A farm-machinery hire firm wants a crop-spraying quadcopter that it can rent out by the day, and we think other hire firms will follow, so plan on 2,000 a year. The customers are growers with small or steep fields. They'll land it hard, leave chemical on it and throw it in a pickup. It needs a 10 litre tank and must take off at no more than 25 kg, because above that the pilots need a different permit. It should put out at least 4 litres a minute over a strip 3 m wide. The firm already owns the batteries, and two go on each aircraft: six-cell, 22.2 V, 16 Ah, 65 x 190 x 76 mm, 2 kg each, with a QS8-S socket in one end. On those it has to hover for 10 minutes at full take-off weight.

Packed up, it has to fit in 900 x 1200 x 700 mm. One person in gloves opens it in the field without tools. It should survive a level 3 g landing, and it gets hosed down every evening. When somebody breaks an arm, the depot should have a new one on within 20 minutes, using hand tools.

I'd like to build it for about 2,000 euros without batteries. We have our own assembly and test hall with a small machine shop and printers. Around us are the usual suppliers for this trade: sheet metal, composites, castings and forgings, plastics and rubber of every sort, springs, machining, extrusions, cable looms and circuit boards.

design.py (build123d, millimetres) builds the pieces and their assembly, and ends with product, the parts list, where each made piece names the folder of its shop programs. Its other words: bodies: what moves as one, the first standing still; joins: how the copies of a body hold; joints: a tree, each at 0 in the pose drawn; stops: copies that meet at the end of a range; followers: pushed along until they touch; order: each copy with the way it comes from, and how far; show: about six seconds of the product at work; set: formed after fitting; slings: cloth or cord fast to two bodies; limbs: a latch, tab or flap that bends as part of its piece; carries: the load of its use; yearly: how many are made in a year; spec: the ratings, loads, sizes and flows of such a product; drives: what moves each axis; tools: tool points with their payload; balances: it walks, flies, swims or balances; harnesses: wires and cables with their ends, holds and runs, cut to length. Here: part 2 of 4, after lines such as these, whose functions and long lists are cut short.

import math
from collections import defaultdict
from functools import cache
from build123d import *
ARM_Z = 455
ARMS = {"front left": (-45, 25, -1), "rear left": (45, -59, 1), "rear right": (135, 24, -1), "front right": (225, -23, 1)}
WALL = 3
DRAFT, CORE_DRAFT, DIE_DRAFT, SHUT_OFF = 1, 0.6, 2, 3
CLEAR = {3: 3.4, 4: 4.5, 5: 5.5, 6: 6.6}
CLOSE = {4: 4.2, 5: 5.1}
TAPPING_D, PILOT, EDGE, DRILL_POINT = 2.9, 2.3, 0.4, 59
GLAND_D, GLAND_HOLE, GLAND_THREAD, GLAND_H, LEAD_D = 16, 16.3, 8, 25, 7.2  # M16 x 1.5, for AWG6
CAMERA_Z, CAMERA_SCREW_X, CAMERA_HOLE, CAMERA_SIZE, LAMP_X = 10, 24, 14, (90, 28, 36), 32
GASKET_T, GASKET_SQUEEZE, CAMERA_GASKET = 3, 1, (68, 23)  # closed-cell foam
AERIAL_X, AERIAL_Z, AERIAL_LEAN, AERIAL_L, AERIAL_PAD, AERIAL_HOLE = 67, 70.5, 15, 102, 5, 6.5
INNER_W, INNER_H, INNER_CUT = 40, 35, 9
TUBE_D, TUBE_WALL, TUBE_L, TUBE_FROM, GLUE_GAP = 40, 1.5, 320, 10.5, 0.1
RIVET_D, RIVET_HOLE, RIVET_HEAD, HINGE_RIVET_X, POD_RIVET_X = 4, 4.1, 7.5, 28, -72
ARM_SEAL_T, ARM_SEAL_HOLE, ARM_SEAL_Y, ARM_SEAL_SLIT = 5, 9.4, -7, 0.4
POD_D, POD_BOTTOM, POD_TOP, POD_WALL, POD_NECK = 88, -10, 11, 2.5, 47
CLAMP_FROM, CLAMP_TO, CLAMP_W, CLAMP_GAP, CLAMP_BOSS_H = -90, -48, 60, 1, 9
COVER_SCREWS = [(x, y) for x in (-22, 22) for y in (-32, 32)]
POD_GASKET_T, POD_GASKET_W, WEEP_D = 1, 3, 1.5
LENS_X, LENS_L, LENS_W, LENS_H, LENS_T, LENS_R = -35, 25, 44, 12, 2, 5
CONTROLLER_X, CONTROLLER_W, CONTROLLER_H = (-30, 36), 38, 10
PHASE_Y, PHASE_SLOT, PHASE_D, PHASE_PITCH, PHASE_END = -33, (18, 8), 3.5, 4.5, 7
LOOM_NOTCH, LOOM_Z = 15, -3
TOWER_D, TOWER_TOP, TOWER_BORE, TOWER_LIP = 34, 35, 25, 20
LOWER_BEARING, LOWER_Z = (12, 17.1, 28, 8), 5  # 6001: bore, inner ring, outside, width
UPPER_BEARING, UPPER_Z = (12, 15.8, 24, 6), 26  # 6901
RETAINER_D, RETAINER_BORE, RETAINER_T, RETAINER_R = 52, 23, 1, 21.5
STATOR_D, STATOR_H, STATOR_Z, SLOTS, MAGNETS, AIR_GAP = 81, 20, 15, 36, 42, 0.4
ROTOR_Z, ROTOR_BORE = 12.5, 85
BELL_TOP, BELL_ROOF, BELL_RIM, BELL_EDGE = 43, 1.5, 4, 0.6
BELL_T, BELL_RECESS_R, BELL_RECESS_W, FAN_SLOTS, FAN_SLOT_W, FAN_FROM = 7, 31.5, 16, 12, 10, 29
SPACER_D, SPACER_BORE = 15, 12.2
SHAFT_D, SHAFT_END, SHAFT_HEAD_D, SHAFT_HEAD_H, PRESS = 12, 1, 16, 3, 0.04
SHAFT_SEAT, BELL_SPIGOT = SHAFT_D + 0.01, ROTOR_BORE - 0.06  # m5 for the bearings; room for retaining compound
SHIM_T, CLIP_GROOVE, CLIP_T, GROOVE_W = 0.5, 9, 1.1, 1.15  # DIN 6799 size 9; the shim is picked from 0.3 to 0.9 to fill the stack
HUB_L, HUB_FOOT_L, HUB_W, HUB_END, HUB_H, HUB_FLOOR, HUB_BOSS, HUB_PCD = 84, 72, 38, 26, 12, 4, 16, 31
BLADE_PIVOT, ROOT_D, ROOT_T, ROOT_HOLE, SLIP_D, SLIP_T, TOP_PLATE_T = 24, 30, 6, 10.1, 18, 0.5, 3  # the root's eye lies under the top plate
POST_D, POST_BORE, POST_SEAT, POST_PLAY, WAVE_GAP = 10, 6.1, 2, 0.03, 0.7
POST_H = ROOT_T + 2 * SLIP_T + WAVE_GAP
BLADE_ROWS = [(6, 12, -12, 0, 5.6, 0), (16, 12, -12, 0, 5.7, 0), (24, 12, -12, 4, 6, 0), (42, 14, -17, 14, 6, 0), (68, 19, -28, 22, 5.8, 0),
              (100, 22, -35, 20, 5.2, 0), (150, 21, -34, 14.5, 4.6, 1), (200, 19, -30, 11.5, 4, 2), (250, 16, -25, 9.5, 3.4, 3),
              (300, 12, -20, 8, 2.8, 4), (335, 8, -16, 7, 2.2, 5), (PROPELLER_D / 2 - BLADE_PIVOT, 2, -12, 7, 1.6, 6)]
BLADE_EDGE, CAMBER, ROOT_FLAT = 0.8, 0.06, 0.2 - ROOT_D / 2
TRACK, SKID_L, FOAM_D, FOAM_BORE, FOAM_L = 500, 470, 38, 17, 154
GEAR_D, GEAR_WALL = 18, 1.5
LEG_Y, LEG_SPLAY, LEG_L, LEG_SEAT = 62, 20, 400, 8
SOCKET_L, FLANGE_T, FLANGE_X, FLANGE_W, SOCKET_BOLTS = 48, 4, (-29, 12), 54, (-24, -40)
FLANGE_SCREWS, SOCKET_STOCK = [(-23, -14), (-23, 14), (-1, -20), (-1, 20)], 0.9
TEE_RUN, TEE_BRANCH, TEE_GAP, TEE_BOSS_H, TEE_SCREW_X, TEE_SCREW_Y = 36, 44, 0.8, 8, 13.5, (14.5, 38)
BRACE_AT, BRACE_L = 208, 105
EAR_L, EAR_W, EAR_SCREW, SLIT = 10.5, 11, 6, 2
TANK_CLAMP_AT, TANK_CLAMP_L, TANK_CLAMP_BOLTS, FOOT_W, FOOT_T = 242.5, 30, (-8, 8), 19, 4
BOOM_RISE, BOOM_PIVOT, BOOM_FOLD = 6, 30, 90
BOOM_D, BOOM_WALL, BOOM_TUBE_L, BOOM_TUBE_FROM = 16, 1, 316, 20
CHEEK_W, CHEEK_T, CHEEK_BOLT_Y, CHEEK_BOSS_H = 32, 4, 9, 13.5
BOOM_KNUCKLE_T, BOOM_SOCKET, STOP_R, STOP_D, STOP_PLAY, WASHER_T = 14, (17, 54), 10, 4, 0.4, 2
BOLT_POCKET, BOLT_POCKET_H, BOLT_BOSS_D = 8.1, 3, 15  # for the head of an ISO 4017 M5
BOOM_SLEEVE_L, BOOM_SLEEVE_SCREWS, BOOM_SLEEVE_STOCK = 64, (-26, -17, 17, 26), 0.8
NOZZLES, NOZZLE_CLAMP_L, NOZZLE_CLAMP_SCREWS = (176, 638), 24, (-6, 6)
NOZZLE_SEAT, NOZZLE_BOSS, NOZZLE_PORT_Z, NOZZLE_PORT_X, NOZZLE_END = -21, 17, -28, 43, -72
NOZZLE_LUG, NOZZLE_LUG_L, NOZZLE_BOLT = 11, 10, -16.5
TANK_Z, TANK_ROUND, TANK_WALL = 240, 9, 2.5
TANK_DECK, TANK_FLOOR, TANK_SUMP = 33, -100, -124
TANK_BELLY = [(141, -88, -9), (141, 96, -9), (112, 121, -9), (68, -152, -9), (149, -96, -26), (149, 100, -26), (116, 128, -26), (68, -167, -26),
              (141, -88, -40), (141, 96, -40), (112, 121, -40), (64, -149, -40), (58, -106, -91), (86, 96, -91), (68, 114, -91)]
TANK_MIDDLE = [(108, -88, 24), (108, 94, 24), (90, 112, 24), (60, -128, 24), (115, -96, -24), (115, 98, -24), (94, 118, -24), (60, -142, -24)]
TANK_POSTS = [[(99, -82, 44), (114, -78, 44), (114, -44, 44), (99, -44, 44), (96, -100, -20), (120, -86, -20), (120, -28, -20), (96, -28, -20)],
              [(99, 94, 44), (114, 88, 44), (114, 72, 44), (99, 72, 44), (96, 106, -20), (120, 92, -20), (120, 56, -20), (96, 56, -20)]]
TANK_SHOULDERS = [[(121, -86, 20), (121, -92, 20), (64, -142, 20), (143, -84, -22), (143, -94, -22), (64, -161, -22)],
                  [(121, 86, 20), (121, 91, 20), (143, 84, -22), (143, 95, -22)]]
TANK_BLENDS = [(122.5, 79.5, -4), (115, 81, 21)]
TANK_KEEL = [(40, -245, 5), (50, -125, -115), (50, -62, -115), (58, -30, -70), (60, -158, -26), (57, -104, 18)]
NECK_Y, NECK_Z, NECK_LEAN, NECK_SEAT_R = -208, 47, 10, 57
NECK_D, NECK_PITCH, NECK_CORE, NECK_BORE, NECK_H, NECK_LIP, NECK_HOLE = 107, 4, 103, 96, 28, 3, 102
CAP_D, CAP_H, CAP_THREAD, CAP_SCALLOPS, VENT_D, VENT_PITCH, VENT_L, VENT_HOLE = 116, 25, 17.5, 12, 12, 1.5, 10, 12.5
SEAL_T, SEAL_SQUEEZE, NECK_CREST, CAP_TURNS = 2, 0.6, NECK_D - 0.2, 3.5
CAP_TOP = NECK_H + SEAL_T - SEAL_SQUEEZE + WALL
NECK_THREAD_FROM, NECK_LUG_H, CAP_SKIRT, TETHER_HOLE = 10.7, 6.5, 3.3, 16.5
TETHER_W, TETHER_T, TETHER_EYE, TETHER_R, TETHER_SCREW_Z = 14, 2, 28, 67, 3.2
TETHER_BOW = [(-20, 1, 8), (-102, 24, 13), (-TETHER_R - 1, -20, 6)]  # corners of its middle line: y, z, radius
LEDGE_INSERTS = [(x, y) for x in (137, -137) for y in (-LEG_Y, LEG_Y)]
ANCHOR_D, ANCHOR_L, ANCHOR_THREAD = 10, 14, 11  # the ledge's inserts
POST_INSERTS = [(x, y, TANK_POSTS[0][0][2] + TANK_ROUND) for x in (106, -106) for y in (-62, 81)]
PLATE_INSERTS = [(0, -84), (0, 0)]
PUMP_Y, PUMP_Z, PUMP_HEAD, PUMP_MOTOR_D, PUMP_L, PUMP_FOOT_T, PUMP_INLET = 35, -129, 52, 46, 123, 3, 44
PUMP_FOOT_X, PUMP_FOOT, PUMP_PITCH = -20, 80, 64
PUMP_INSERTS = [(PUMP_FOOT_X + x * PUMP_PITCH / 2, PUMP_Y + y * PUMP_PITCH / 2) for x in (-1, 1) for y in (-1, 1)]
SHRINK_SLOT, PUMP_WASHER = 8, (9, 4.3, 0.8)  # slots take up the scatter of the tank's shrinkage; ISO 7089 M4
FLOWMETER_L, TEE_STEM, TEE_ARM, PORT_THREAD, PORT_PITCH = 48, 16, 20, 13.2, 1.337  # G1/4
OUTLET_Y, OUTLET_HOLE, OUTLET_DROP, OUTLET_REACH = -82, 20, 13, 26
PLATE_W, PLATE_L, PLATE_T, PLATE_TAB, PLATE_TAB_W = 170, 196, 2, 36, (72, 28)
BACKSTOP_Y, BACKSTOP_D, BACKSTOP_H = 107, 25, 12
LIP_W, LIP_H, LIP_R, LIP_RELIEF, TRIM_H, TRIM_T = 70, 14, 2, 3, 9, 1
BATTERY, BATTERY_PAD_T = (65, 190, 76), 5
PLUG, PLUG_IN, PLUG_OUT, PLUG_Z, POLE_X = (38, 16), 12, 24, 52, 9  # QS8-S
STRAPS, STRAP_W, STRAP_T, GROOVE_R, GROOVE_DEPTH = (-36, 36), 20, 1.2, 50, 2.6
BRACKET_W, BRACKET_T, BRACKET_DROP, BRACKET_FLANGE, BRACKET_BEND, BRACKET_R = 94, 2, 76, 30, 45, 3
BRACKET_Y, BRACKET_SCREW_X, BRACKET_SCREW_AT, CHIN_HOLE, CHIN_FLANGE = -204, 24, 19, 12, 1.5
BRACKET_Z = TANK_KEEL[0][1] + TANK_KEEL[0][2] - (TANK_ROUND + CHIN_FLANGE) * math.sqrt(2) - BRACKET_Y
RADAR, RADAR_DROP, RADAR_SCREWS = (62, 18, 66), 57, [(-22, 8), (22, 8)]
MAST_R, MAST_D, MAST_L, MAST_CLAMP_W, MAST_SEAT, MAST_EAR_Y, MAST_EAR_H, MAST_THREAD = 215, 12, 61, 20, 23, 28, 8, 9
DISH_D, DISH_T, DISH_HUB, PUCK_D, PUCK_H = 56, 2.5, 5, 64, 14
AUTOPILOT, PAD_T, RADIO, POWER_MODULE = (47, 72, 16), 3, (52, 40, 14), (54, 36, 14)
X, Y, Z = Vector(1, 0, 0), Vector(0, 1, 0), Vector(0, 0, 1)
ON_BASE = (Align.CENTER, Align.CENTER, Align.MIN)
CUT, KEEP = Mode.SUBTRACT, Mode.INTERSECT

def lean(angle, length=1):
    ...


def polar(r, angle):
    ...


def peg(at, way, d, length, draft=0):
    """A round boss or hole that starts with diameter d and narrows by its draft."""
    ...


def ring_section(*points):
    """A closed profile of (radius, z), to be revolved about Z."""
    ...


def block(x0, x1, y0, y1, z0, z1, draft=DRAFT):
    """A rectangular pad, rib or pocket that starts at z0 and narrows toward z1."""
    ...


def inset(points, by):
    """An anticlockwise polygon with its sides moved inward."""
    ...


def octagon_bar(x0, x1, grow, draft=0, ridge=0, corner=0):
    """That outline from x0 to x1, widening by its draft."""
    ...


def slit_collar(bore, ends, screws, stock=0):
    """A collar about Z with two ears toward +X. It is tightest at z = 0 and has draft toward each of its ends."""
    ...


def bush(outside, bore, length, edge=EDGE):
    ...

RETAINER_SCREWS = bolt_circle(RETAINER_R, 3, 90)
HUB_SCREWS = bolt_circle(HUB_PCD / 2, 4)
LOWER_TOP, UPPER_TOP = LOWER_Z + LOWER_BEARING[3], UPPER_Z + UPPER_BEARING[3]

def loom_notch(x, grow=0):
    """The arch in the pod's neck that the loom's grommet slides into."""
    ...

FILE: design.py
@cache
def make_pod_gasket():
    with BuildPart() as gasket:
        with BuildSketch():
            for inward, mode in ((0, Mode.ADD), (POD_GASKET_W, CUT)):
                Circle(POD_D / 2 - inward, mode=mode)
                Rectangle(-CLAMP_TO - inward, POD_NECK - 2 * inward, align=(Align.MAX, Align.CENTER), mode=mode)
            with Locations(*COVER_SCREWS):
                Circle(4)
                Circle(CLEAR[3] / 2, mode=CUT)
        extrude(amount=POD_GASKET_T)
    return gasket.part


@cache
def make_lamp_lens():
    """Under the pod's neck. It is the sealed pod's lowest point, and has the weep hole for condensation."""
    def form(wall):
        with BuildPart() as cup:
            add(block(wall - LENS_L / 2, LENS_L / 2 - wall, wall - LENS_W / 2, LENS_W / 2 - wall, 0, wall - LENS_H, 2))
            fillet(cup.edges().filter_by_position(Axis.Z, -LENS_H, -1), LENS_R - wall)
        return cup.part

    with BuildPart() as lens:
        add(form(0))
        add([form(LENS_T), peg((0, 0, -LENS_H), Z, WEEP_D, LENS_H, -2)], mode=CUT)
    return lens.part


@cache
def make_bearing_retainer():
    with BuildPart() as retainer:
        with BuildSketch():
            Circle(RETAINER_D / 2)
            Circle(RETAINER_BORE / 2, mode=CUT)
            with Locations(*RETAINER_SCREWS):
                Circle(CLEAR[3] / 2, mode=CUT)
        extrude(amount=RETAINER_T)
    return retainer.part


@cache
def make_bearing_spacer():
    return bush(SPACER_D, SPACER_BORE, UPPER_Z - LOWER_TOP)


BELL_H = BELL_TOP - UPPER_TOP
BELL_STEPS = [(SPACER_D / 2, -BELL_H), (SPACER_D / 2, -BELL_T), (BELL_SPIGOT / 2 - 0.4, -BELL_T), (BELL_SPIGOT / 2, 0.4 - BELL_T), (BELL_SPIGOT / 2, -BELL_RIM), (POD_D / 2, -BELL_RIM)]


@cache
def make_bell():
    """A radial fan under a closed top: it draws air in under the magnet ring and up through the stator, and throws it out at the rim."""
    with BuildPart() as bell:
        revolve(ring_section((0, -BELL_H), *BELL_STEPS, (POD_D / 2, -BELL_EDGE), (POD_D / 2 - BELL_EDGE, 0), (0, 0)))
        with BuildSketch(Plane.XY.offset(-BELL_RIM)):
            Circle(BELL_RECESS_R + BELL_RECESS_W / 2)
            Circle(BELL_RECESS_R - BELL_RECESS_W / 2, mode=CUT)
        extrude(amount=-BELL_T, mode=CUT)
        with BuildSketch(Plane.XY.offset(-BELL_ROOF)):
            with PolarLocations(POD_D / 2, FAN_SLOTS):
                SlotCenterToCenter(POD_D - 2 * FAN_FROM, FAN_SLOT_W)
        extrude(amount=-BELL_T, mode=CUT)
        CounterSinkHole(SHAFT_D / 2, SHAFT_D / 2 + EDGE, counter_sink_angle=90)
        with Locations(*HUB_SCREWS):
            Hole(2)
    return bell.part


GROOVE_TOP = LOWER_Z - SHIM_T
SHAFT_STEPS = [(SHAFT_D / 2 - 0.5, SHAFT_END), (SHAFT_SEAT / 2, SHAFT_END + 0.5), (SHAFT_SEAT / 2, BELL_TOP - BELL_H), ((SHAFT_D + PRESS) / 2, BELL_TOP - BELL_H + 0.5),
               ((SHAFT_D + PRESS) / 2, BELL_TOP), (SHAFT_HEAD_D / 2 - 0.03, BELL_TOP)]


@cache
def make_motor_shaft():
    """Its head takes the thrust from the bell and centres the hub; its clip passes the thrust to the lower bearing."""
    top, r = BELL_TOP + SHAFT_HEAD_H, SHAFT_STEPS[-1][0]
    with BuildPart() as shaft:
        revolve(ring_section((0, SHAFT_END), *SHAFT_STEPS, (r, top - 0.5), (r - 0.5, top), (0, top)))
        revolve(ring_section((CLIP_GROOVE / 2, GROOVE_TOP), (CLIP_GROOVE / 2, GROOVE_TOP - GROOVE_W), (r, GROOVE_TOP - GROOVE_W), (r, GROOVE_TOP)), mode=CUT)
    return shaft.part


def hub_outline(inward=0, length=HUB_L):
    with BuildSketch() as outline:
        half = [(HUB_PCD / 2, -HUB_W / 2), (length / 2, 1 - HUB_END / 2), (length / 2, HUB_END / 2 - 1), (HUB_PCD / 2, HUB_W / 2)]
        Polygon(*inset(half + [(-x, -y) for x, y in half], inward), align=None)
        fillet(outline.vertices(), 12 - inward)
    return outline.sketch.face()


@cache
def make_propeller_hub(machined=True):
    with BuildPart() as hub:
        loft([hub_outline(lean(DIE_DRAFT, HUB_H), HUB_FOOT_L), Pos(0, 0, HUB_H) * hub_outline()])
        floor = hub_outline(POD_WALL + lean(3, HUB_H - HUB_FLOOR), HUB_FOOT_L + (HUB_L - HUB_FOOT_L) * HUB_FLOOR / HUB_H)
        loft([Pos(0, 0, HUB_FLOOR) * floor, Pos(0, 0, HUB_H) * hub_outline(POD_WALL)], mode=CUT)
        with GridLocations(2 * BLADE_PIVOT, 0, 2, 1):
            add(peg((0, 0, HUB_H), -Z, HUB_BOSS, HUB_H - 1, -3))
            if machined:
                Hole(3)
                add(peg((0, 0, HUB_H), -Z, POST_D, POST_SEAT), mode=CUT)
            else:
                add(peg((0, 0, HUB_H), -Z, 4.7, HUB_H - 2, 3), mode=CUT)
        fillet(hub.edges().filter_by_position(Axis.Z, HUB_FLOOR - 0.01, HUB_FLOOR + 0.01), 0.8)
        if machined:
            Hole(SHAFT_HEAD_D / 2)
            with Locations(*HUB_SCREWS):
                Hole(CLEAR[4] / 2)
    return hub.part


@cache
def make_hub_plate():
    with BuildPart() as plate:
        extrude(hub_outline(1), TOP_PLATE_T)
        with GridLocations(2 * BLADE_PIVOT, 0, 2, 1):
            Hole(POST_BORE / 2)
        Hole(SHAFT_HEAD_D / 2)
    return plate.part


@cache
def make_blade_sleeve():
    """The blade's pivot. It stands in a bored seat of the hub, and the bolt clamps the top plate on it with 6 kN; only a wave washer presses on the blade."""
    return bush(POST_D - POST_PLAY, POST_BORE, POST_SEAT + POST_H)


def mean_line(row, u):
    """The point of a blade's mean line at u of its chord, from the leading edge."""
    x, lead, trail, pitch, _, rise = row
    y = lead + u * (trail - lead)
    return Vector(x, y, rise + lean(pitch, y) + 4 * CAMBER * min(pitch / 6, 1) * (lead - trail) * (u * (1 - u) - 0.24))


def aerofoil(row):
    points = []
    for k in range(-9, 10):
        u = 1 - math.cos(k * math.pi / 18)
        half = row[4] * 1.3 * math.sqrt(u) * (1 - u) + BLADE_EDGE / 2 * u * u
        points.append(mean_line(row, u) + Z * math.copysign(half, k))
    return Face(Wire([Edge.make_spline(points, parameters=list(range(19))), Edge.make_line(points[-1], points[0])]))


@cache
def make_anticlockwise_blade(machined=True):
    with BuildPart() as blade:
        loft([aerofoil(row) for row in BLADE_ROWS])
        revolve(ring_section((0, -ROOT_T / 2), (ROOT_D / 2 - 0.5, -ROOT_T / 2), (ROOT_D / 2, -1.4), (ROOT_D / 2, 1.4), (ROOT_D / 2 - 0.5, ROOT_T / 2), (0, ROOT_T / 2)))
        split(bisect_by=Plane.YZ.offset(ROOT_FLAT))
        if machined:
            Hole(ROOT_HOLE / 2)
    return blade.part


@cache
def make_clockwise_blade(machined=True):
    with BuildPart() as blade:
        mirror(make_anticlockwise_blade(machined), about=Plane.XZ)
    return blade.part


# ======== Landing gear and boom
@cache
def make_leg():
    return bush(GEAR_D, GEAR_D - 2 * GEAR_WALL, LEG_L, 0)


@cache
def make_skid():
    return bush(GEAR_D, GEAR_D - 2 * GEAR_WALL, SKID_L, 0)


@cache
def make_brace():
    with BuildPart() as brace:
        add(bush(GEAR_D, GEAR_D - 2 * GEAR_WALL, BRACE_L, 0))
        add([peg((0, GEAR_D / 2, BRACE_L / 2 + z), -Y, CLOSE[4], GEAR_D) for z in (-CHEEK_BOLT_Y, CHEEK_BOLT_Y)], mode=CUT)
    return brace.part


@cache
def make_skid_sleeve():
    return bush(FOAM_D, FOAM_BORE, FOAM_L, 0)


@cache
def make_boom_tube():
    return bush(BOOM_D, BOOM_D - 2 * BOOM_WALL, BOOM_TUBE_L, 0)


@cache
def make_tee_half():
    """Two of these, face to face, clamp a tube that runs through and one that ends on it."""
    with BuildPart() as half:
        add(peg((-TEE_RUN / 2, 0, 0), X, GEAR_D + 2 * WALL + 0.4, TEE_RUN))
        add(peg((0, 0, 0), Y, GEAR_D + 2 * WALL, TEE_BRANCH))
        add(block(-TEE_SCREW_X - 2, TEE_SCREW_X + 2, 0, TEE_SCREW_Y[1], 0, WALL))
        add([peg((x, y, 0), Z, 7.5, TEE_BOSS_H, DRAFT) for x in (-TEE_SCREW_X, TEE_SCREW_X) for y in TEE_SCREW_Y])
        split(bisect_by=Plane.XY.offset(TEE_GAP / 2))
        add([peg((-TEE_RUN / 2, 0, 0), X, GEAR_D, TEE_RUN), peg((0, GEAR_D / 2 - 2, 0), Y, GEAR_D, TEE_BRANCH)], mode=CUT)
        add([peg((x, y, 0), Z, d, TEE_BOSS_H) for x, d in ((-TEE_SCREW_X, PILOT), (TEE_SCREW_X, CLEAR[3])) for y in TEE_SCREW_Y], mode=CUT)
    return half.part


LEVEL = Rot(0, LEG_SPLAY, 0)  # the level plane, seen from a leg


@cache
def make_leg_socket(machined=True):
    with BuildPart() as flange:
        with BuildSketch(Plane.XY.offset(12).reverse()):
            with Locations((sum(FLANGE_X) / 2, 0)):
                RectangleRounded(FLANGE_X[1] - FLANGE_X[0], FLANGE_W, 6)
        extrude(amount=24, taper=DRAFT)
        split(bisect_by=Plane(LEVEL).offset(-FLANGE_T))
    with BuildPart() as socket:
        with Locations((0, 0, -LEG_SEAT)):
            add(slit_collar(GEAR_D, [LEG_SEAT - SOCKET_L], [z + LEG_SEAT for z in SOCKET_BOLTS if machined], SOCKET_STOCK))
            add(peg((0, 0, 0), Z, GEAR_D + 2 * WALL + 1, 2 * LEG_SEAT, -DRAFT))
            add(block(GEAR_D / 2, GEAR_D / 2 + EAR_L, -EAR_W / 2, EAR_W / 2, 0, LEG_SEAT, -DRAFT))
            add(flange.part.translate((0, 0, LEG_SEAT)))
            add([peg((0, 0, 0), -Z, GEAR_D - SOCKET_STOCK, 5, -CORE_DRAFT), peg((0, 0, 0), Z, GEAR_D - 4, 2 * LEG_SEAT, -8)], mode=CUT)
        split(bisect_by=Plane(LEVEL), keep=Keep.BOTTOM)
        if machined:
            add([peg((0, 0, -LEG_SEAT), -Z, GEAR_D, SOCKET_L), peg((0, 0, -LEG_SEAT), Z, GEAR_D, 2, DRILL_POINT)], mode=CUT)
            with Locations(LEVEL):
                add([peg((x, y, 0), -Z, CLEAR[4], FLANGE_T) for x, y in FLANGE_SCREWS], mode=CUT)
    return socket.part


LEG_FOOT = Pos(TRACK / 2, 0, FOAM_D / 2) * Rot(0, -LEG_SPLAY, 0)
FOOT = (LEG_FOOT * Pos(0, 0, TANK_CLAMP_AT)).inverse() * Pos(LEDGE_INSERTS[0][0], 0, TANK_Z)  # the tank's insert, seen from its clamp


@cache
def make_tank_clamp(machined=True):
    with BuildPart() as foot:
        with BuildSketch(Plane(FOOT * Rot(90, 0, 0))):
            Polygon((-9, 0), (26, 0), (20, 18), (13, 18), (-9, FOOT_T), align=None)
        extrude(amount=FOOT_W, both=True)
        add(block(FOOT.position.X - 6, 0, -FOOT_W / 2, FOOT_W / 2, -8, TANK_CLAMP_L / 2 - 1), mode=KEEP)
        with Locations(FOOT):
            add(block(-20, 40, -7, 7, 24, FOOT_T, 2), mode=CUT)
        Cylinder(GEAR_D / 2 + 1, 2 * TANK_CLAMP_L, mode=CUT)
        split(bisect_by=Plane.YZ.offset(-5), keep=Keep.BOTTOM)
    with BuildPart() as clamp:
        add([slit_collar(GEAR_D, [TANK_CLAMP_L / 2, -TANK_CLAMP_L / 2], TANK_CLAMP_BOLTS * machined), foot.part])
        if machined:
            with Locations(FOOT):
                add(peg((0, 0, 0), Z, CLEAR[5], FOOT_T), mode=CUT)
    return clamp.part


@cache
def make_boom_cheek(machined=True):
    """Two of these are bolted round the brace, and hold the boom's knuckle between them. The lower one's pocket keeps the pivot bolt from turning."""
    face = BOOM_KNUCKLE_T / 2
    with BuildPart() as cheek:
        add(peg((0, -CHEEK_W / 2, 0), Y, GEAR_D + 2 * WALL, CHEEK_W))
        with BuildSketch(Plane.XY.offset(face)):
            with Locations((BOOM_PIVOT, 0)):
                Circle(CHEEK_W / 2)
                Rectangle(BOOM_PIVOT, CHEEK_W, align=(Align.MAX, Align.CENTER))
        extrude(amount=CHEEK_T, taper=DRAFT)
        add(block(0, GEAR_D / 2 + WALL + 0.5, -CHEEK_W / 2, CHEEK_W / 2, face, 0))
        add([peg((0, y, face), Z, 10, CHEEK_BOSS_H - face, DRAFT) for y in (-CHEEK_BOLT_Y, CHEEK_BOLT_Y)])
        split(bisect_by=Plane.XY.offset(TEE_GAP / 2))
        add([peg((0, -CHEEK_W / 2, 0), Y, GEAR_D, CHEEK_W), block(7, 11, 2 - CHEEK_W / 2, CHEEK_W / 2 - 2, face + CHEEK_T, face + CHEEK_T - 1, 20)], mode=CUT)
        add(peg((BOOM_PIVOT, 0, face + CHEEK_T), Z, BOLT_BOSS_D, BOLT_POCKET_H, DRAFT))
        with BuildSketch(Plane.XY.offset(face + CHEEK_T)):
            with Locations((BOOM_PIVOT, 0)):
                RegularPolygon(BOLT_POCKET / 2, 6, major_radius=False)
        extrude(amount=BOLT_POCKET_H, taper=-DRAFT, mode=CUT)
        if machined:
            add([peg((0, y, 0), Z, CLOSE[4], CHEEK_BOSS_H) for y in (-CHEEK_BOLT_Y, CHEEK_BOLT_Y)], mode=CUT)
            add([peg((BOOM_PIVOT, 0, face), Z, CLOSE[5], CHEEK_T), peg((BOOM_PIVOT - STOP_R, 0, face), Z, STOP_D, CHEEK_T)], mode=CUT)
    return cheek.part


@cache
def make_boom_knuckle():
    """One of its curved slots runs on the stop pin; the other two thin the moulding."""
    half, slack = BOOM_KNUCKLE_T / 2, math.degrees((STOP_PLAY / 2 - PRESS) / STOP_R)
    with BuildPart() as knuckle:
        add(peg((0, 0, 0), Z, CHEEK_W - 1, half, DRAFT))
        add(block(12, BOOM_SOCKET[0] + 1, -7.5, 7.5, 0, half - 0.5))
        add(peg((0, 0, 0), Z, 5.2, half, -CORE_DRAFT), mode=CUT)
        with BuildSketch(Plane.XY.offset(half)):
            for start, sweep in ((180 - BOOM_FOLD + slack, BOOM_FOLD - 2 * slack), (220, 70), (330, 80)):
                SlotArc(Edge.make_circle(STOP_R, start_angle=0, end_angle=sweep).rotate(Axis.Z, start), STOP_D + STOP_PLAY + 2 * lean(DRAFT, half))
        extrude(amount=-half, taper=DRAFT, mode=CUT)
        mirror(about=Plane.XY)
        add(peg((BOOM_SOCKET[0], 0, 0), X, BOOM_D + 2 * WALL, BOOM_SOCKET[1] - BOOM_SOCKET[0]))
        add(peg((BOOM_TUBE_FROM, 0, 0), X, BOOM_D + GLUE_GAP, BOOM_SOCKET[1], -CORE_DRAFT), mode=CUT)
        add(peg((BOOM_TUBE_FROM, 0, 0), -X, 9, 5, 8), mode=CUT)
    return knuckle.part


@cache
def make_boom_sleeve(machined=True):
    with BuildPart() as sleeve:
        add(slit_collar(BOOM_D, [BOOM_SLEEVE_L / 2, -BOOM_SLEEVE_L / 2], BOOM_SLEEVE_SCREWS * machined, BOOM_SLEEVE_STOCK))
        if machined:
            Hole(BOOM_D / 2)
    return sleeve.part


@cache
def make_nozzle_clamp(machined=True):
    """Its square socket sets the nozzle's ports and fan along the boom; a cross bolt keeps the nozzle in."""
    half = NOZZLE_BOSS / 2
    with BuildPart() as clamp:
        add([block(NOZZLE_SEAT, -half / 2, -half, half, 0, end) for end in (half, -half)])
        Cylinder(BOOM_D / 2 + 1, NOZZLE_CLAMP_L, mode=CUT)
        add(slit_collar(BOOM_D, [NOZZLE_CLAMP_L / 2, -NOZZLE_CLAMP_L / 2], NOZZLE_CLAMP_SCREWS * machined))
        with BuildSketch(Plane.YZ.offset(NOZZLE_SEAT + NOZZLE_LUG_L + 0.3)):
            Rectangle(NOZZLE_LUG + 0.1, NOZZLE_LUG + 0.1)
        extrude(amount=-NOZZLE_LUG_L - 1, taper=-CORE_DRAFT, mode=CUT)
        if machined:
            add(peg((NOZZLE_BOLT, half, 0), -Y, CLEAR[3], NOZZLE_BOSS), mode=CUT)
    return clamp.part


# ======== Tank
NECK = Pos(0, NECK_Y, NECK_Z) * Rot(NECK_LEAN, 0, 0)
CHIN = Pos(0, BRACKET_Y, BRACKET_Z) * Rot(90 + BRACKET_BEND, 0, 0)  # the faces of the bosses on the slope under the filler
CHIN_BOSSES = [CHIN * Pos(x, BRACKET_SCREW_AT) for x in (-BRACKET_SCREW_X, BRACKET_SCREW_X)]
# Blind sockets for inserts: place, way in, diameter, depth
DECK_INSERTS = [(x, y, TANK_DECK) for x, y in PLATE_INSERTS + [(0, BACKSTOP_Y)]] + POST_INSERTS
TANK_SOCKETS = ([((x, y, 0), -Z, ANCHOR_D, ANCHOR_L + 1) for x, y in LEDGE_INSERTS] + [(at, -Z, 5, 8) for at in DECK_INSERTS]
                + [((x, y, TANK_FLOOR), Z, 5, 8) for x, y in PUMP_INSERTS])


def rounded_mass(corners, radius):
    with BuildPart() as mass:
        ConvexPolyhedron(corners, align=Align.NONE)
        offset(amount=radius, kind=Kind.ARC)
    return mass.part


@cache
def tank_form(wall):
    """The tank's outside, or with a wall the room in it."""
    def across(corners):
        return [(-x, y, z) for x, y, z in corners]
    seat = [polar(NECK_SEAT_R + 2, angle) for angle in (-75, -45, -15)] + [(NECK_SEAT_R, NECK_SEAT_R)]
    keel = TANK_KEEL + [tuple((NECK * Pos(x, y, -TANK_ROUND)).position) for x, y in seat]
    with BuildPart() as form:
        for corners in [TANK_BELLY, TANK_MIDDLE, *TANK_SHOULDERS, keel]:
            add(rounded_mass(corners + across(corners), TANK_ROUND - wall))
        add([peg((-TRACK / 2, y, TANK_DECK - GROOVE_DEPTH + GROOVE_R), X, 2 * (GROOVE_R + wall), TRACK) for y in STRAPS], mode=CUT)
        for corners in TANK_POSTS:
            add([rounded_mass(corners, TANK_ROUND - wall), rounded_mass(across(corners), TANK_ROUND - wall)])
        for sx, sy in ((1, 1), (1, -1), (-1, 1), (-1, -1)):
            add(rounded_mass([(sx * (x - back), sy * (y + along), z) for x, y, z in TANK_BLENDS for back, along in ((0, 0), (4, 0), (2, 3))], TANK_ROUND - wall))
        for at, way, d, depth in TANK_SOCKETS:
            tip = Vector(at) + way * (depth - 1)
            add([peg(at, way, d + 2 * wall, depth - 1), Plane(tip, z_dir=way) * Solid.make_sphere(d / 2 + wall, angle1=0)], mode=CUT)
    return form.part


@cache
def make_tank():
    with BuildPart() as tank:
        add(tank_form(0))
        add(tank_form(TANK_WALL), mode=CUT)
        with Locations(NECK):
            add(peg((0, 0, 1), -Z, NECK_HOLE, TANK_WALL + 2), mode=CUT)
        with Locations(*CHIN_BOSSES):
            add(peg((0, 0, 1 - CHIN_FLANGE), -Z, CHIN_HOLE, TANK_WALL + 2), mode=CUT)
        add(peg((0, OUTLET_Y, TANK_SUMP - 1), Z, OUTLET_HOLE, TANK_WALL + 2), mode=CUT)
    return tank.part


@cache
def make_filler_neck(machined=True):
    # Spin-welded into the tank, so that its thread can be cut on the lathe
    r, bore, lip, stock = NECK_CREST / 2, NECK_BORE / 2, NECK_CORE / 2 - 0.5, 0 if machined else 0.25
    with BuildPart() as neck:
        revolve(ring_section((bore + 0.4, -WALL), (NECK_HOLE / 2 - 0.4, -WALL), (NECK_HOLE / 2 - 0.1, 0), (NECK_SEAT_R - 1, 0), (NECK_SEAT_R - 1, WALL), (r + 0.6, WALL),
                             (r + 0.5, NECK_LUG_H + 0.7), (r + 1.9 * stock, NECK_LUG_H + 0.7), (r + stock, NECK_H - NECK_LIP - 2), (lip + 2 * stock, NECK_H - NECK_LIP), (lip + stock, NECK_H), (bore, NECK_H)))
        add(block(-TETHER_W / 2, TETHER_W / 2, -TETHER_R, -r - 1.5, 0, WALL, 0))
        add(block(-4, 4, -TETHER_R, 7 - TETHER_R, WALL, NECK_LUG_H))
        if machined:
            add(peg((0, -TETHER_R, TETHER_SCREW_Z), Y, PILOT, 8.5), mode=CUT)
    return neck.part


@cache
def make_filler_cap(machined=True):
    """Its top is at z = 0."""
    # The thread is cut after moulding
    r, core = CAP_D / 2, NECK_CORE / 2
    start, end = CAP_SKIRT - CAP_H, CAP_THREAD - CAP_H
    bore = [(NECK_D / 2 + 0.5, -CAP_H), (NECK_D / 2 + 0.3, start)]
    bore += [(NECK_D / 2, start), (NECK_D / 2, end), (core, end), (core, -WALL)] if machined else [(core - 0.2, start), (core - 0.5, -WALL)]
    with BuildPart() as cap:
        revolve(ring_section((0, 0), (r - 4, 0), (r - 1.5, -2.5), (r - 1, 3 - CAP_H), (r, 2.5 - CAP_H), (r, -CAP_H), *bore, (0, -WALL)))
        with PolarLocations(r + 22.5, CAP_SCALLOPS, 15):
            add(peg((0, 0, 6 - CAP_H), Z, 50, CAP_H, -DRAFT), mode=CUT)
        with BuildSketch() as panels:
            Circle(r - 12)
            Circle(TETHER_EYE / 2 + 5, mode=CUT)
            with PolarLocations(0, 2, 0, 180):
                Rectangle(CAP_D, TETHER_W + 2, mode=CUT)
            fillet(panels.vertices(), 3)
        extrude(amount=-0.8, mode=CUT)
        add(peg((0, 0, -WALL), Z, VENT_HOLE, WALL, DRAFT), mode=CUT)
    return cap.part


@cache
def make_cap_seal():
    """Oversize, so that it stays in the cap."""
    return bush(NECK_CORE + 1, NECK_BORE - 5, SEAL_T, 0)


def tether_line():
    """The middle of the tether's thickness, as (y, z)."""
    with BuildLine() as middle:
        FilletPolyline((0, TETHER_T / 2), *[corner[:2] for corner in TETHER_BOW], (TETHER_BOW[-1][0], -CAP_TOP), radius=[r for _, _, r in TETHER_BOW])
    return middle.wire()


@cache
def make_cap_tether():
    """From the cap's middle to the lug of the neck, in a bow that lets the cap lift clear."""
    with BuildPart() as tether:
        with BuildSketch(Plane.XZ):
            Rectangle(TETHER_W, TETHER_T, align=(Align.CENTER, Align.MIN))
        sweep(path=Plane.YZ * tether_line())
        Cylinder(TETHER_EYE / 2, TETHER_T, align=ON_BASE)
        add([peg((0, 0, 0), Z, TETHER_HOLE, TETHER_T), peg((0, -TETHER_R, TETHER_SCREW_Z - CAP_TOP), -Y, CLEAR[3], TETHER_T)], mode=CUT)
    return tether.part


STRAP_X = BATTERY[0] + BATTERY_PAD_T
LIP_ROOT = LIP_R + PLATE_T - PLATE_L / 2


def battery_plate_outline():
    """The plate without its front lip. Its middle screw places it; the other two stand in slots."""
    front, middle = PLATE_INSERTS
    root, tip = (w / 2 for w in PLATE_TAB_W)
    with BuildSketch() as outline:
        RectangleRounded(PLATE_W, PLATE_L, 10)
        with Locations((0, PLATE_L / 2)):
            Polygon((-root, 0), (root, 0), (tip, PLATE_TAB), (-tip, PLATE_TAB), align=None)
        fillet(outline.vertices().group_by(Axis.Y)[-1], 10)
        with Locations((0, LIP_ROOT)):
            Rectangle(LIP_W, LIP_H, align=(Align.CENTER, Align.MAX), mode=CUT)
        with Locations((0, -PLATE_L / 2)), GridLocations(LIP_W + LIP_RELIEF, 0, 2, 1):
            SlotOverall(2 * (LIP_R + PLATE_T + LIP_RELIEF), LIP_RELIEF, rotation=90, mode=CUT)
        for side in (1, -1):
            with Locations((side * 34, 0)), GridLocations(0, 16, 1, 9):
                SlotOverall(46, 5, rotation=side * 30, mode=CUT)
            with Locations(*[(side * (STRAP_X + STRAP_T / 2), y) for y in STRAPS]):
                SlotOverall(STRAP_W + 6, 4, rotation=90, mode=CUT)
        with Locations(middle):
            Circle(CLEAR[4] / 2, mode=CUT)
        with Locations(front, (0, BACKSTOP_Y)):
            SlotOverall(SHRINK_SLOT, CLEAR[4], rotation=90, mode=CUT)
    return outline.sketch.face()


@cache
def make_battery_plate():
    """The packs lie pad to pad, between its front lip and the backstop on its tab."""
    with BuildPart() as plate:
        with BuildSketch(Plane.YZ):
            with Locations((-PLATE_L / 2, 0)):
                RectangleRounded(PLATE_L, 2 * LIP_H, LIP_R + PLATE_T, align=Align.MIN)
            offset(amount=-PLATE_T, mode=CUT)
            with Locations((LIP_ROOT, 0)):
                Rectangle(LIP_H, LIP_H, align=(Align.MAX, Align.MIN), mode=KEEP)
        extrude(amount=LIP_W / 2, both=True)
        extrude(battery_plate_outline(), PLATE_T)
    return plate.part

@cache
def make_radar_bracket():
    """Its origin is where the backs of its two legs meet."""
    flange = Rot(90 + BRACKET_BEND, 0, 0)
    tip = [tuple((flange * Pos(0, BRACKET_FLANGE, t)).position)[1:] for t in (0, BRACKET_T)]
    inner = (-BRACKET_T, -lean(BRACKET_BEND / 2, BRACKET_T))
    with BuildPart() as bracket:
        with BuildSketch(Plane.YZ) as side:
            Polygon((0, -BRACKET_DROP), (0, 0), *tip, inner, (-BRACKET_T, -BRACKET_DROP), align=None)
            fillet(side.vertices().sort_by_distance(inner)[0], BRACKET_R)
            fillet(side.vertices().sort_by_distance((0, 0))[0], BRACKET_R + BRACKET_T)
        extrude(amount=BRACKET_W / 2, both=True)
        fillet(bracket.edges().filter_by(Axis.Y).group_by(Axis.Z)[0], 3)
        with Locations(flange):
            add([peg((x, BRACKET_SCREW_AT, 0), Z, CLEAR[4], BRACKET_T) for x in (-BRACKET_SCREW_X, BRACKET_SCREW_X)], mode=CUT)
        add([peg((x, 0, z - RADAR_DROP), -Y, CLEAR[3], BRACKET_T) for x, z in RADAR_SCREWS], mode=CUT)
    return bracket.part


# ======== Mast
def countersink(at, way):
    """For an M4 screw to ISO 10642."""
    return [peg(at, way, 9.2, (9.2 - CLEAR[4]) / 2, 45), peg(at, way, CLEAR[4], 8)]


def mast_clamp_bore():
    return octagon_bar(-2 * MAST_CLAMP_W, 2 * MAST_CLAMP_W, 0, ridge=lean(SHUT_OFF, INNER_H / 2 - INNER_CUT))


@cache
def make_mast_clamp():
    half = MAST_CLAMP_W / 2
    with BuildPart() as clamp:
        add(octagon_bar(-half, half, WALL, ridge=0.4))
        add([block(-half + 2, half - 2, -MAST_EAR_Y - 5, MAST_EAR_Y + 5, 0, WALL), block(-WALL / 2, WALL / 2, -MAST_EAR_Y, MAST_EAR_Y, 0, MAST_EAR_H - 0.5)])
        add([peg((0, y, 0), Z, 7.5, MAST_EAR_H, DRAFT) for y in (-MAST_EAR_Y, MAST_EAR_Y)])
        add(peg((0, 0, INNER_H / 2), Z, MAST_D + 4, MAST_SEAT - INNER_H / 2, DRAFT))
        add(block(-half, half, -40, 40, 0, 30), mode=KEEP)
        split(bisect_by=Plane.XY.offset(CLAMP_GAP / 2))
        add(mast_clamp_bore(), mode=CUT)
        add(countersink((0, 0, INNER_H / 2), Z), mode=CUT)
        add([peg((0, y, 0), Z, d, MAST_EAR_H) for y, d in ((-MAST_EAR_Y, PILOT), (MAST_EAR_Y, CLEAR[3]))], mode=CUT)
    return clamp.part


@cache
def make_mast():
    with BuildPart() as mast:
        Cylinder(MAST_D / 2, MAST_L, align=ON_BASE)
        chamfer(mast.edges().filter_by(GeomType.CIRCLE), EDGE)
        add([peg((0, 0, z), way, d, depth) for z, way in ((0, Z), (MAST_L, -Z)) for d, depth in ((4, MAST_THREAD), (3.3, MAST_THREAD + 3))], mode=CUT)
    return mast.part


@cache
def make_mast_dish():
    with BuildPart() as dish:
        revolve(ring_section((0, 0), (0, -DISH_HUB), (MAST_D / 2 + 0.1, -DISH_HUB), (MAST_D / 2 + 0.2, -DISH_HUB - 3), (MAST_D / 2 + 2, -DISH_HUB - 3),
                             (MAST_D / 2 + 2.5, -DISH_T), (DISH_D / 2, -DISH_T), (DISH_D / 2, 0)))
        add(countersink((0, 0, 0), -Z), mode=CUT)
    return dish.part


# ======== Standard parts
HEADS = {("ISO4762", 3): (5.5, 3, 2.5), ("ISO4762", 4): (7, 4, 3), ("ISO4762", 5): (8.5, 5, 4), ("ISO4762", 6): (10, 6, 5),
         ("ISO7380", 3): (5.7, 1.65, 2), ("ISO7380", 4): (7.6, 2.2, 2.5), ("ISO10642", 4): (8.96, 2.48, 2.5), ("TAPPING", TAPPING_D): (5.5, 2.4, 2)}
LOCK_NUTS = {3: (5.5, 2.4, 4), 4: (7, 3.2, 5), 5: (8, 4.7, 6.2)}  # ISO 10511: across flats, hexagon, height


@cache
def make_screw(standard, d, length):
    (head, high, key), r = HEADS[standard, d], d / 2
    tip = [(0.3, -length), (r, 0.8 * d - length)] if standard == "TAPPING" else [(0.38 * d, -length), (r, 0.12 * d - length)]
    crown = {"ISO4762": [(r, 0), (head / 2, 0), (head / 2, 0.9 * high), (0.45 * head, high)], "ISO10642": [(r, -high), (head / 2, 0)]}.get(
        standard, [(r, 0), (head / 2, 0), (head / 2, 0.25 * high), (0.42 * head, 0.65 * high), (0.27 * head, high)])
    with BuildPart() as screw:
        revolve(ring_section((0, -length), *tip, *crown, (0, crown[-1][1])))
        with BuildSketch(Plane.XY.offset(crown[-1][1])):
            RegularPolygon(key / 2, 6, major_radius=False)
        extrude(amount=-0.55 * high, mode=CUT)
    return screw.part


@cache
def make_nut(d, flats, hexagon, high):
    with BuildPart() as nut:
        with BuildSketch():
            RegularPolygon(flats / 2, 6, major_radius=False)
        extrude(amount=hexagon)
        if high > hexagon:
            add(peg((0, 0, hexagon), Z, 0.94 * flats, high - hexagon, 15))
        Hole(d / 2)
    return nut.part


@cache
def make_hexagon_bolt(d, length, flats, high):
    with BuildPart() as bolt:
        with BuildSketch():
            RegularPolygon(flats / 2, 6, major_radius=False)
        extrude(amount=high)
        add(peg((0, 0, 0), -Z, d, length))
        chamfer(bolt.edges().sort_by(Axis.Z)[0], 0.12 * d)
    return bolt.part


@cache
def make_wing_nut():
    """Self-locking, with the sizes of DIN 315 M5."""
    with BuildPart() as nut:
        Cone(5, 4, 6.5, align=ON_BASE)
        with BuildSketch(Plane.XZ) as wing:
            Polygon((3, 1), (9.5, 6), (12.8, 11.7), (8.4, 13.2), (3, 6), align=None)
            fillet(wing.vertices().sort_by(Axis.X)[-3:], 1)
            mirror(about=Plane.YZ)
        extrude(amount=1, both=True)
        Hole(2.5)
    return nut.part


@cache
def make_ring(outside, bore, length):
    """Washers, shims, spacers and bearing rings."""
    return bush(outside, bore, length, 0)


@cache
def make_turned(*profile):
    with BuildPart() as part:
        revolve(ring_section(*profile))
    return part.part


@cache
def make_circlip():
    """DIN 6799, size 9."""
    with BuildPart() as clip:
        with BuildSketch():
            Circle(9.25)
            Circle(CLIP_GROOVE / 2, mode=CUT)
            Rectangle(10, 7.7, align=(Align.MIN, Align.CENTER), mode=CUT)
        extrude(amount=CLIP_T)
    return clip.part


def make_inner_ring(bearing):
    return make_ring(bearing[1], bearing[0], bearing[3])


def make_outer_ring(bearing):
    return make_ring(bearing[2], bearing[1] + 0.6, bearing[3])


def make_insert(d, length):
    return make_turned((d / 2, 0), (d / 2, -length), (d / 2 + 0.5, -length), (d / 2 + 0.5, 0))


def make_chin_boss():
    return make_turned((2, 0), (2, -9), (0, -9), (0, -11), (CHIN_HOLE / 2, -11), (CHIN_HOLE / 2, -CHIN_FLANGE), (10, -CHIN_FLANGE), (10, 0))


def make_anchor():
    """Its knurl and barbs bear on 440 mm2 of the tank: 0.1 MPa at rest, 0.9 at 10 g."""
    # Pressed in hot, for want of a rotational mould that holds inserts
    r = ANCHOR_D / 2
    return make_turned((2.5, 0), (2.5, -ANCHOR_THREAD), (0, -ANCHOR_THREAD), (0, -ANCHOR_L - r), (0.7 * r, -ANCHOR_L - 0.7 * r), (r, -ANCHOR_L), (r, 0))


def make_blind_rivet(seat, countersunk):
    """As set in the carbon tube, with its head at the radius seat."""
    r, head, grip = RIVET_D / 2, RIVET_HEAD / 2, seat - TUBE_D / 2 + TUBE_WALL + 0.2
    crown = [(r, r - head), (head, 0), (1, 0)] if countersunk else [(r, 0), (head, 0), (head, 0.4), (r, 1.2), (1, 1.2)]
    return make_turned((1, -grip - 3), (r, -grip - 3), (r + 0.7, -grip - 1.5), (r + 0.7, -grip), (r, -grip), *crown)


def make_o_ring(bore, cord):
    with BuildPart() as ring:
        Torus((bore + cord) / 2, cord / 2)
    return ring.part


@cache
def make_gland():
    """As tightened on its lead."""
    with BuildPart() as gland:
        revolve(ring_section((0, -GLAND_THREAD), (GLAND_D / 2, -GLAND_THREAD), (GLAND_D / 2, 6), (9.4, 6), (9.4, GLAND_H - 4), (7, GLAND_H), (0, GLAND_H)))
        for z, high in ((0, 3.5), (5.5, 10)):
            with BuildSketch(Plane.XY.offset(z)):
                RegularPolygon(9.5, 6, major_radius=False, rotation=30)
            extrude(amount=high)
        Hole(LEAD_D / 2)
    return gland.part


@cache
def make_phase_grommet():
    with BuildPart() as grommet:
        for z, high, grow in ((-1, 1, 2), (0, WALL, 0.1), (WALL, 1, 2)):
            with BuildSketch(Plane.XY.offset(z)):
                SlotOverall(*[size + grow for size in PHASE_SLOT])
            extrude(amount=high)
        with GridLocations(PHASE_PITCH, 0, 3, 1):
            Hole(PHASE_D / 2 - 0.15)
    return grommet.part


@cache
def make_neck_grommet():
    with BuildPart() as grommet:
        for x, length, grow in ((-1.2, 1.2, 1.5), (0, WALL, 0.3), (WALL, 1.2, 1.5)):
            extrude(loom_notch(CLAMP_TO + x, grow), length, dir=X)
        add(peg((CLAMP_TO - WALL, 0, LOOM_Z), X, ARM_SEAL_HOLE, 3 * WALL), mode=CUT)
    return grommet.part


def make_stop_pin():
    """Drawn over the crests of its grooves."""
    length, r = BOOM_KNUCKLE_T + 2 * CHEEK_T, STOP_D / 2 + PRESS
    return make_turned((0, 0), (r, 0), (r, length), (0, length))


def make_grommet(hole, bore):
    r, lip = hole / 2, 0.61 * hole
    return make_turned((bore / 2, -1.5), (lip - 1, -1.5), (lip, 0), (r, 0), (r, WALL), (lip, WALL), (lip - 1.5, WALL + 1.5), (bore / 2, WALL + 1.5))


def make_tube_plug(d, wall):
    r = d / 2 - wall + 0.04
    return make_turned((0, 3), (d / 2 - 2, 3), (d / 2, 1.5), (d / 2, 0), (r, 0), (r, -9), (r - 0.6, -10), (r - 1.5, -10), (r - 1.5, 1), (0, 1))


def make_vent():
    return make_turned((1, -VENT_L), (VENT_D / 2, -VENT_L), (VENT_D / 2, 0), (VENT_D / 2 + 2, 0), (VENT_D / 2 + 2, TETHER_T), (13, TETHER_T), (13, 4.5), (12, 5.5), (1, 5.5))


# ======== Bought units
@cache
def make_stator():
    with BuildPart() as stator:
        with BuildSketch():
            Circle(29)
            with PolarLocations(STATOR_D / 2 - 7.1, SLOTS):
                Rectangle(14, 4.6)
            Circle(TOWER_D / 2 + 0.03, mode=CUT)
            with PolarLocations(23, 10):
                Circle(3.5, mode=CUT)
        extrude(amount=STATOR_H)
        revolve(ring_section((28, -1), (30, -2.5), (36, -2.5), (38, -1), (38, STATOR_H + 1), (36, STATOR_H + 2.5), (30, STATOR_H + 2.5), (28, STATOR_H + 1)))
        with GridLocations(PHASE_PITCH, 0, 3, 1):
            add(peg((0, PHASE_Y, 0), -Z, PHASE_D, STATOR_Z - PHASE_END))
    return stator.part


@cache
def make_magnet_ring():
    inside = STATOR_D / 2 + AIR_GAP
    with BuildPart() as ring:
        add(make_ring(POD_D, ROTOR_BORE, BELL_TOP - BELL_RIM - ROTOR_Z))
        with Locations((0, 0, STATOR_Z - ROTOR_Z)), PolarLocations(inside + 1, MAGNETS):
            Box(2, 5, STATOR_H, align=ON_BASE)
    return ring.part


@cache
def make_speed_controller():
    """Potted on a heat plate, with the navigation lamp under its inner end."""
    with BuildPart() as controller:
        add(block(*CONTROLLER_X, -CONTROLLER_W / 2, CONTROLLER_W / 2, 0, CONTROLLER_H, 0))
        chamfer(controller.edges().filter_by(Axis.Z).group_by(Axis.X)[-1], 6)
    return controller.part


@cache
def make_case(size, corner=4, edge=1.5):
    with BuildPart() as case:
        with BuildSketch():
            RectangleRounded(*size[:2], corner)
        extrude(amount=size[2])
        if edge:
            fillet(case.edges().group_by(Axis.Z)[-1], edge)
    return case.part


@cache
def make_damping_pad():
    return make_case((*AUTOPILOT[:2], PAD_T), edge=0)


PACK_SOCKET = Pos(0, -BATTERY[1] / 2, PLUG_Z) * Rot(90, 0, 0)


def plug_outline(grow):
    """Two cut corners at one end let the plug in one way round only."""
    with BuildSketch() as outline:
        Rectangle(PLUG[0] + 2 * grow, PLUG[1] + 2 * grow)
        chamfer(outline.vertices().group_by(Axis.X)[0], 4)
        fillet(outline.vertices(), 1.5)
    return outline.sketch.face()


@cache
def make_battery():
    """With its power socket, and under it the balance socket for the charger."""
    with BuildPart() as pack:
        add(make_case(BATTERY, 5, 3))
        extrude(PACK_SOCKET * plug_outline(-1), -PLUG_IN, mode=CUT)
        with Locations(PACK_SOCKET):
            add(block(-10, 10, -28, -22, 0, -7, 0), mode=CUT)
    return pack.part


@cache
def make_battery_plug():
    with BuildPart() as plug:
        extrude(plug_outline(0), PLUG_OUT)
        extrude(plug_outline(PRESS / 2 - 1), -PLUG_IN)
        with Locations(*[(0, 0, z) for z in (5, 9, 13)]), GridLocations(0, PLUG[1], 1, 2):
            Box(2 * POLE_X, 1.6, 2, mode=CUT)
    return plug.part


@cache
def make_edge_trim():
    with BuildPart() as trim:
        with BuildSketch(Plane.YZ):
            with Locations((0, TRIM_T)):
                RectangleRounded(PLATE_T + 2 * TRIM_T, TRIM_H + TRIM_T, TRIM_T / 2, align=(Align.CENTER, Align.MAX))
            Rectangle(PLATE_T - 0.1, TRIM_H, align=(Align.CENTER, Align.MAX), mode=CUT)
        extrude(amount=LIP_W / 2, both=True)
    return trim.part


@cache
def make_battery_pad():
    return make_case((BATTERY[0] - 10, BATTERY[1] - 4, BATTERY_PAD_T), edge=0)


@cache
def make_battery_strap():
    high = BATTERY[2] + BATTERY_PAD_T + PLATE_T
    with BuildPart() as strap:
        with BuildSketch(Plane.XZ):
            with Locations((0, high / 2)):
                RectangleRounded(2 * (STRAP_X + STRAP_T), high + 2 * STRAP_T, 1 + STRAP_T)
                RectangleRounded(2 * STRAP_X, high, 1, mode=CUT)
        extrude(amount=STRAP_W / 2, both=True)
    return strap.part


@cache
def make_camera_gasket():
    """Round the lead and both screws."""
    with BuildPart() as gasket:
        with BuildSketch():
            SlotOverall(*CAMERA_GASKET)
            SlotOverall(*[size - 2 * WALL for size in CAMERA_GASKET], mode=CUT)
        extrude(amount=GASKET_T)
    return gasket.part


@cache
def make_camera():
    wide, high, deep = CAMERA_SIZE
    with BuildPart() as camera:
        with BuildSketch():
            RectangleRounded(wide, high, 12)
        extrude(amount=deep)
        fillet(camera.edges().group_by(Axis.Z)[-1], 1.5)
        add([peg((x, 0, deep), -Z, 20, 3) for x in (-LAMP_X, LAMP_X)], mode=CUT)
        add(peg((0, 0, deep), Z, 20, 2, 20))
        add(peg((0, 0, deep + 2), -Z, 15, 4, 40), mode=CUT)
        add([peg((x, 0, 0), Z, 3, 7) for x in (-CAMERA_SCREW_X, CAMERA_SCREW_X)], mode=CUT)
        add(make_camera_gasket().translate(-Z * GASKET_SQUEEZE), mode=CUT)
    return camera.part


def make_headlamp():
    return make_turned((0, 0), (10, 0), (10, 1.5), (8, 2.6), (4, 3), (0, 3))


def make_aerial():
    """With an M6 x 0.75 bulkhead stud."""
    return make_turned((0, -11), (3, -11), (3, 0), (5.5, 0), (5.5, 3), (4.8, 4), (4.8, 22), (4.4, 23), (3.9, AERIAL_L - 2), (2.4, AERIAL_L), (0, AERIAL_L))


@cache
def make_satellite_receiver():
    with BuildPart() as puck:
        Cylinder(PUCK_D / 2, PUCK_H, align=ON_BASE)
        fillet(puck.edges().sort_by(Axis.Z)[-1], 7)
        chamfer(puck.edges().sort_by(Axis.Z)[0], 3)
    return puck.part


RADAR_FACE = (RADAR[0] - 9, RADAR[2] - 9, 1.5)


@cache
def make_radar():
    with BuildPart() as radar:
        add(make_case((RADAR[0], RADAR[2], RADAR[1]), 3, 1))
        with Locations((0, 0, RADAR[1] - 1)):
            add(make_case(RADAR_FACE, edge=0), mode=CUT)
        add([peg((x, y, 0), Z, 3, 8) for x, y in RADAR_SCREWS], mode=CUT)
    return radar.part


def fitting(at, way, hose, length):
    """A push-in port with its release collar."""
    return [peg(at, way, hose + 5, length - 3), peg(at, way, hose + 2, length), peg(Vector(at) + way * (length - 1.5), way, hose + 5, 1.5)]


PUMP_ROTOR = (-88, -50, 36)  # from, to, diameter


@cache
def make_pump():
    """The four slots of its foot point to the foot's middle, as the tank shrinks."""
    half, top, foot = PUMP_HEAD / 2, TANK_FLOOR - PUMP_Z, PUMP_FOOT / 2
    with BuildPart() as pump:
        with BuildSketch(Plane.YZ):
            RectangleRounded(PUMP_HEAD, PUMP_HEAD, 10)
        extrude(amount=half, both=True)
        add(peg((half, 0, 0), -X, PUMP_MOTOR_D, PUMP_L))
        add([peg((x, 0, 0), X, PUMP_MOTOR_D + 4, 2) for x in range(-92, -62, 5)])
        add([block(PUMP_FOOT_X - foot, PUMP_FOOT_X + foot, -foot, foot, top, top - PUMP_FOOT_T, 0), block(-58, 18, -10, 10, top, top - 10, 0)])
        add(fitting((0, 0, -8), X, 12, PUMP_INLET))
        add([peg((0, 0, -8), X, 8, PUMP_INLET), peg((-8, 0, 0), X, 30, 16), peg((0, 0, 0), Y, 8, half), peg((0, half, 0), -Y, PORT_THREAD, 10)], mode=CUT)
        start, end, d = PUMP_ROTOR
        add([peg((start - 0.5, 0, 0), X, d + 1, end - start + 1), peg((start - 4.02, 0, 0), X, 6.03, 80.04), peg((-24.5, 0, 0), X, 20, 9)], mode=CUT)
        with BuildSketch(Plane((PUMP_FOOT_X, 0, top))):
            with PolarLocations(PUMP_PITCH / math.sqrt(2), 4, 45):
                SlotOverall(SHRINK_SLOT, CLEAR[4])
        extrude(amount=-PUMP_FOOT_T, mode=CUT)
    return pump.part


@cache
def make_pump_rotor():
    start, end, d = PUMP_ROTOR
    with BuildPart() as rotor:
        add([peg((start, 0, 0), X, d, end - start), peg((start - 4, 0, 0), X, 6, 80), peg((-24, 0, 1.5), X, 16, 8)])
    return rotor.part


@cache
def make_flowmeter():
    with BuildPart() as meter:
        add([peg((0, -8, 0), Y, PORT_THREAD, 8), peg((0, 0, 0), Y, 19, FLOWMETER_L), peg((0, FLOWMETER_L / 2, -16), Z, 32, 27)])
        add([peg((0, -8, 0), Y, 8, FLOWMETER_L + 8), peg((0, FLOWMETER_L, 0), -Y, PORT_THREAD, 10)], mode=CUT)
    return meter.part


@cache
def make_hose_tee():
    with BuildPart() as tee:
        add([peg((0, -8, 0), Y, PORT_THREAD, 8), peg((0, 0, 0), Y, 17, 5), peg((0, 0, 0), Y, 12, TEE_STEM)])
        add(fitting((0, TEE_STEM, 0), X, 8, TEE_ARM) + fitting((0, TEE_STEM, 0), -X, 8, TEE_ARM))
        add([peg((0, -8, 0), Y, 7, TEE_STEM + 8), peg((-TEE_ARM, TEE_STEM, 0), X, 5, 2 * TEE_ARM)], mode=CUT)
    return tee.part


@cache
def make_tank_outlet():
    with BuildPart() as outlet:
        add([peg((0, 0, 0), Z, OUTLET_HOLE, TANK_WALL), peg((0, 0, 0), Z, 17, 18), peg((0, 0, 0), -Z, 34, 4), peg((0, 0, 0), -Z, 19, OUTLET_DROP + 10)])
        add(fitting((0, 0, -OUTLET_DROP), Y, 12, OUTLET_REACH))
        add([peg((0, 0, 16), -Z, 12, OUTLET_DROP + 21), peg((0, 0, -OUTLET_DROP), Y, 8, OUTLET_REACH)], mode=CUT)
        with Locations((0, 0, TANK_WALL + 6)), PolarLocations(7, 6):
            Box(6, 4, 11, mode=CUT)
    return outlet.part


@cache
def make_nozzle_body(through):
    """With its anti-drip valve. The end nozzle's outer port is blind."""
    port, valve, lug = Vector(0, 0, NOZZLE_PORT_Z), Vector(-0.8, 0, -0.6), NOZZLE_LUG / 2
    with BuildPart() as nozzle:
        add([block(-lug, lug, -lug, lug, NOZZLE_SEAT, NOZZLE_SEAT + NOZZLE_LUG_L, 0), peg((0, 0, NOZZLE_SEAT), -Z, 16, 16), peg((0, 0, NOZZLE_END), Z, 19, 36)])
        add([peg(port, -X, 13, NOZZLE_PORT_X - 8), peg(port, X, 13, NOZZLE_PORT_X - 8 if through else 20)])
        add([peg(port - Z * 9, valve, 14, 26), peg(port - Z * 9 + valve * 24, valve, 27, 17, 6)])
        add([peg(port - X * NOZZLE_PORT_X, X, 5, NOZZLE_PORT_X * (2 if through else 1.1)), peg(port, -Z, 4, 50), peg((0, lug, NOZZLE_BOLT), -Y, CLEAR[3], NOZZLE_LUG)], mode=CUT)
    return nozzle.part


@cache
def make_nozzle_cap():
    """A quarter-turn cap with strainer, gasket and flat fan tip."""
    with BuildPart() as cap:
        revolve(ring_section((9.55, 9), (12.5, 9), (12.5, -5), (10, -9), (6, -9), (5, -15), (0.8, -15), (2, 0), (9.55, 0)))
        with GridLocations(0, 27, 1, 2):
            Box(3, 5, 9, align=ON_BASE)
        add(block(-7, 7, -0.8, 0.8, -15, -13, 15), mode=CUT)
    return cap.part


# ======== Where each copy goes, what it moves with, and the order in which it is fitted
places, bodies, joins, joints = defaultdict(list), defaultdict(list, frame=[]), [], []
FLIP, ALONG_X, HERE = Rot(180, 0, 0), Rot(0, 90, 0), Location()


def spot(frame, x=0, y=0, z=0):
    return [round(v, 3) for v in (frame * Pos(x, y, z)).position]


def heading(frame, way):
    return [round(v, 6) for v in (frame * Pos(way)).position - frame.position]


class Bench:
    """A sub-assembly: pieces are placed in its frame, in the order in which they are fitted."""

    def __init__(self, name, frame=HERE, body="frame"):
        self.name, self.frame, self.body, self.steps = name, frame, body, []

    def place(self, piece, at, body=None):
        places[piece].append(self.frame * at)
        bodies[body or self.body].append(name := f"{piece}-{len(places[piece])}")
        return name

    def fit(self, piece, *ats, way=Z, travel=30, body=None, join=None):
        """Each copy comes from its own way; join is (other copy, kind). Gives the last copy's name."""
        for k, at in enumerate(ats):
            name, source = self.place(piece, at, body), heading(self.frame * at, way)
            if k and self.steps[-1]["from"] == source:
                self.steps[-1]["put"].append(name)
            else:
                self.steps.append({"put": [name], "from": source, "travel": travel})
            if join:
                joins.append([name, *join])
        return name

    def also(self, piece, *ats, body=None):
        """Further parts of the bought unit that was fitted last."""
        self.steps[-1]["put"] += [self.place(piece, at, body) for at in ats]
        return self.steps[-1]["put"][-1]

    def take(self, other, way=Z, travel=60):
        self.steps += [{"group": other.name, "steps": other.steps}, {"put": ["@" + other.name], "from": heading(other.frame, way), "travel": travel}]


def facing(at, way):
    return Location(Plane(at, z_dir=way))


def bolt_ears(bench, frame, bore, heights, heads, start=0):
    """Screws and nuts across a slit collar's ears; heads is the side that the screws come from."""
    for piece, side in (("Screw M3x16", heads), ("Lock nut M3", -heads)):
        bench.fit(piece, *[frame * Pos(bore / 2 + EAR_SCREW, side * (EAR_W / 2 - lean(CORE_DRAFT, abs(z - start))), z) * Rot(-90 * side, 0, 90) for z in heights], travel=20)


CENTRE, TANK = Pos(0, 0, ARM_Z), Pos(0, 0, TANK_Z)
SIDES = {"left": HERE, "right": Rot(0, 0, 180)}
QUARTERS = [Rot(0, 0, bearing) for bearing, _, _ in ARMS.values()]
PUMP = Pos(0, PUMP_Y, PUMP_Z)
FLOWMETER = PUMP * Pos(0, PUMP_HEAD / 2)
HOSE_TEE = FLOWMETER * Pos(0, FLOWMETER_L)
OUTLET = Pos(0, OUTLET_Y, TANK_SUMP) * Rot(0, 0, -90)
RADAR_BACK = Pos(0, -BRACKET_T, -RADAR_DROP) * Rot(90, 0, 0)

# ---- Tank, pump and radar
line = Bench("aircraft", TANK)
tank = line.fit("Tank", HERE)
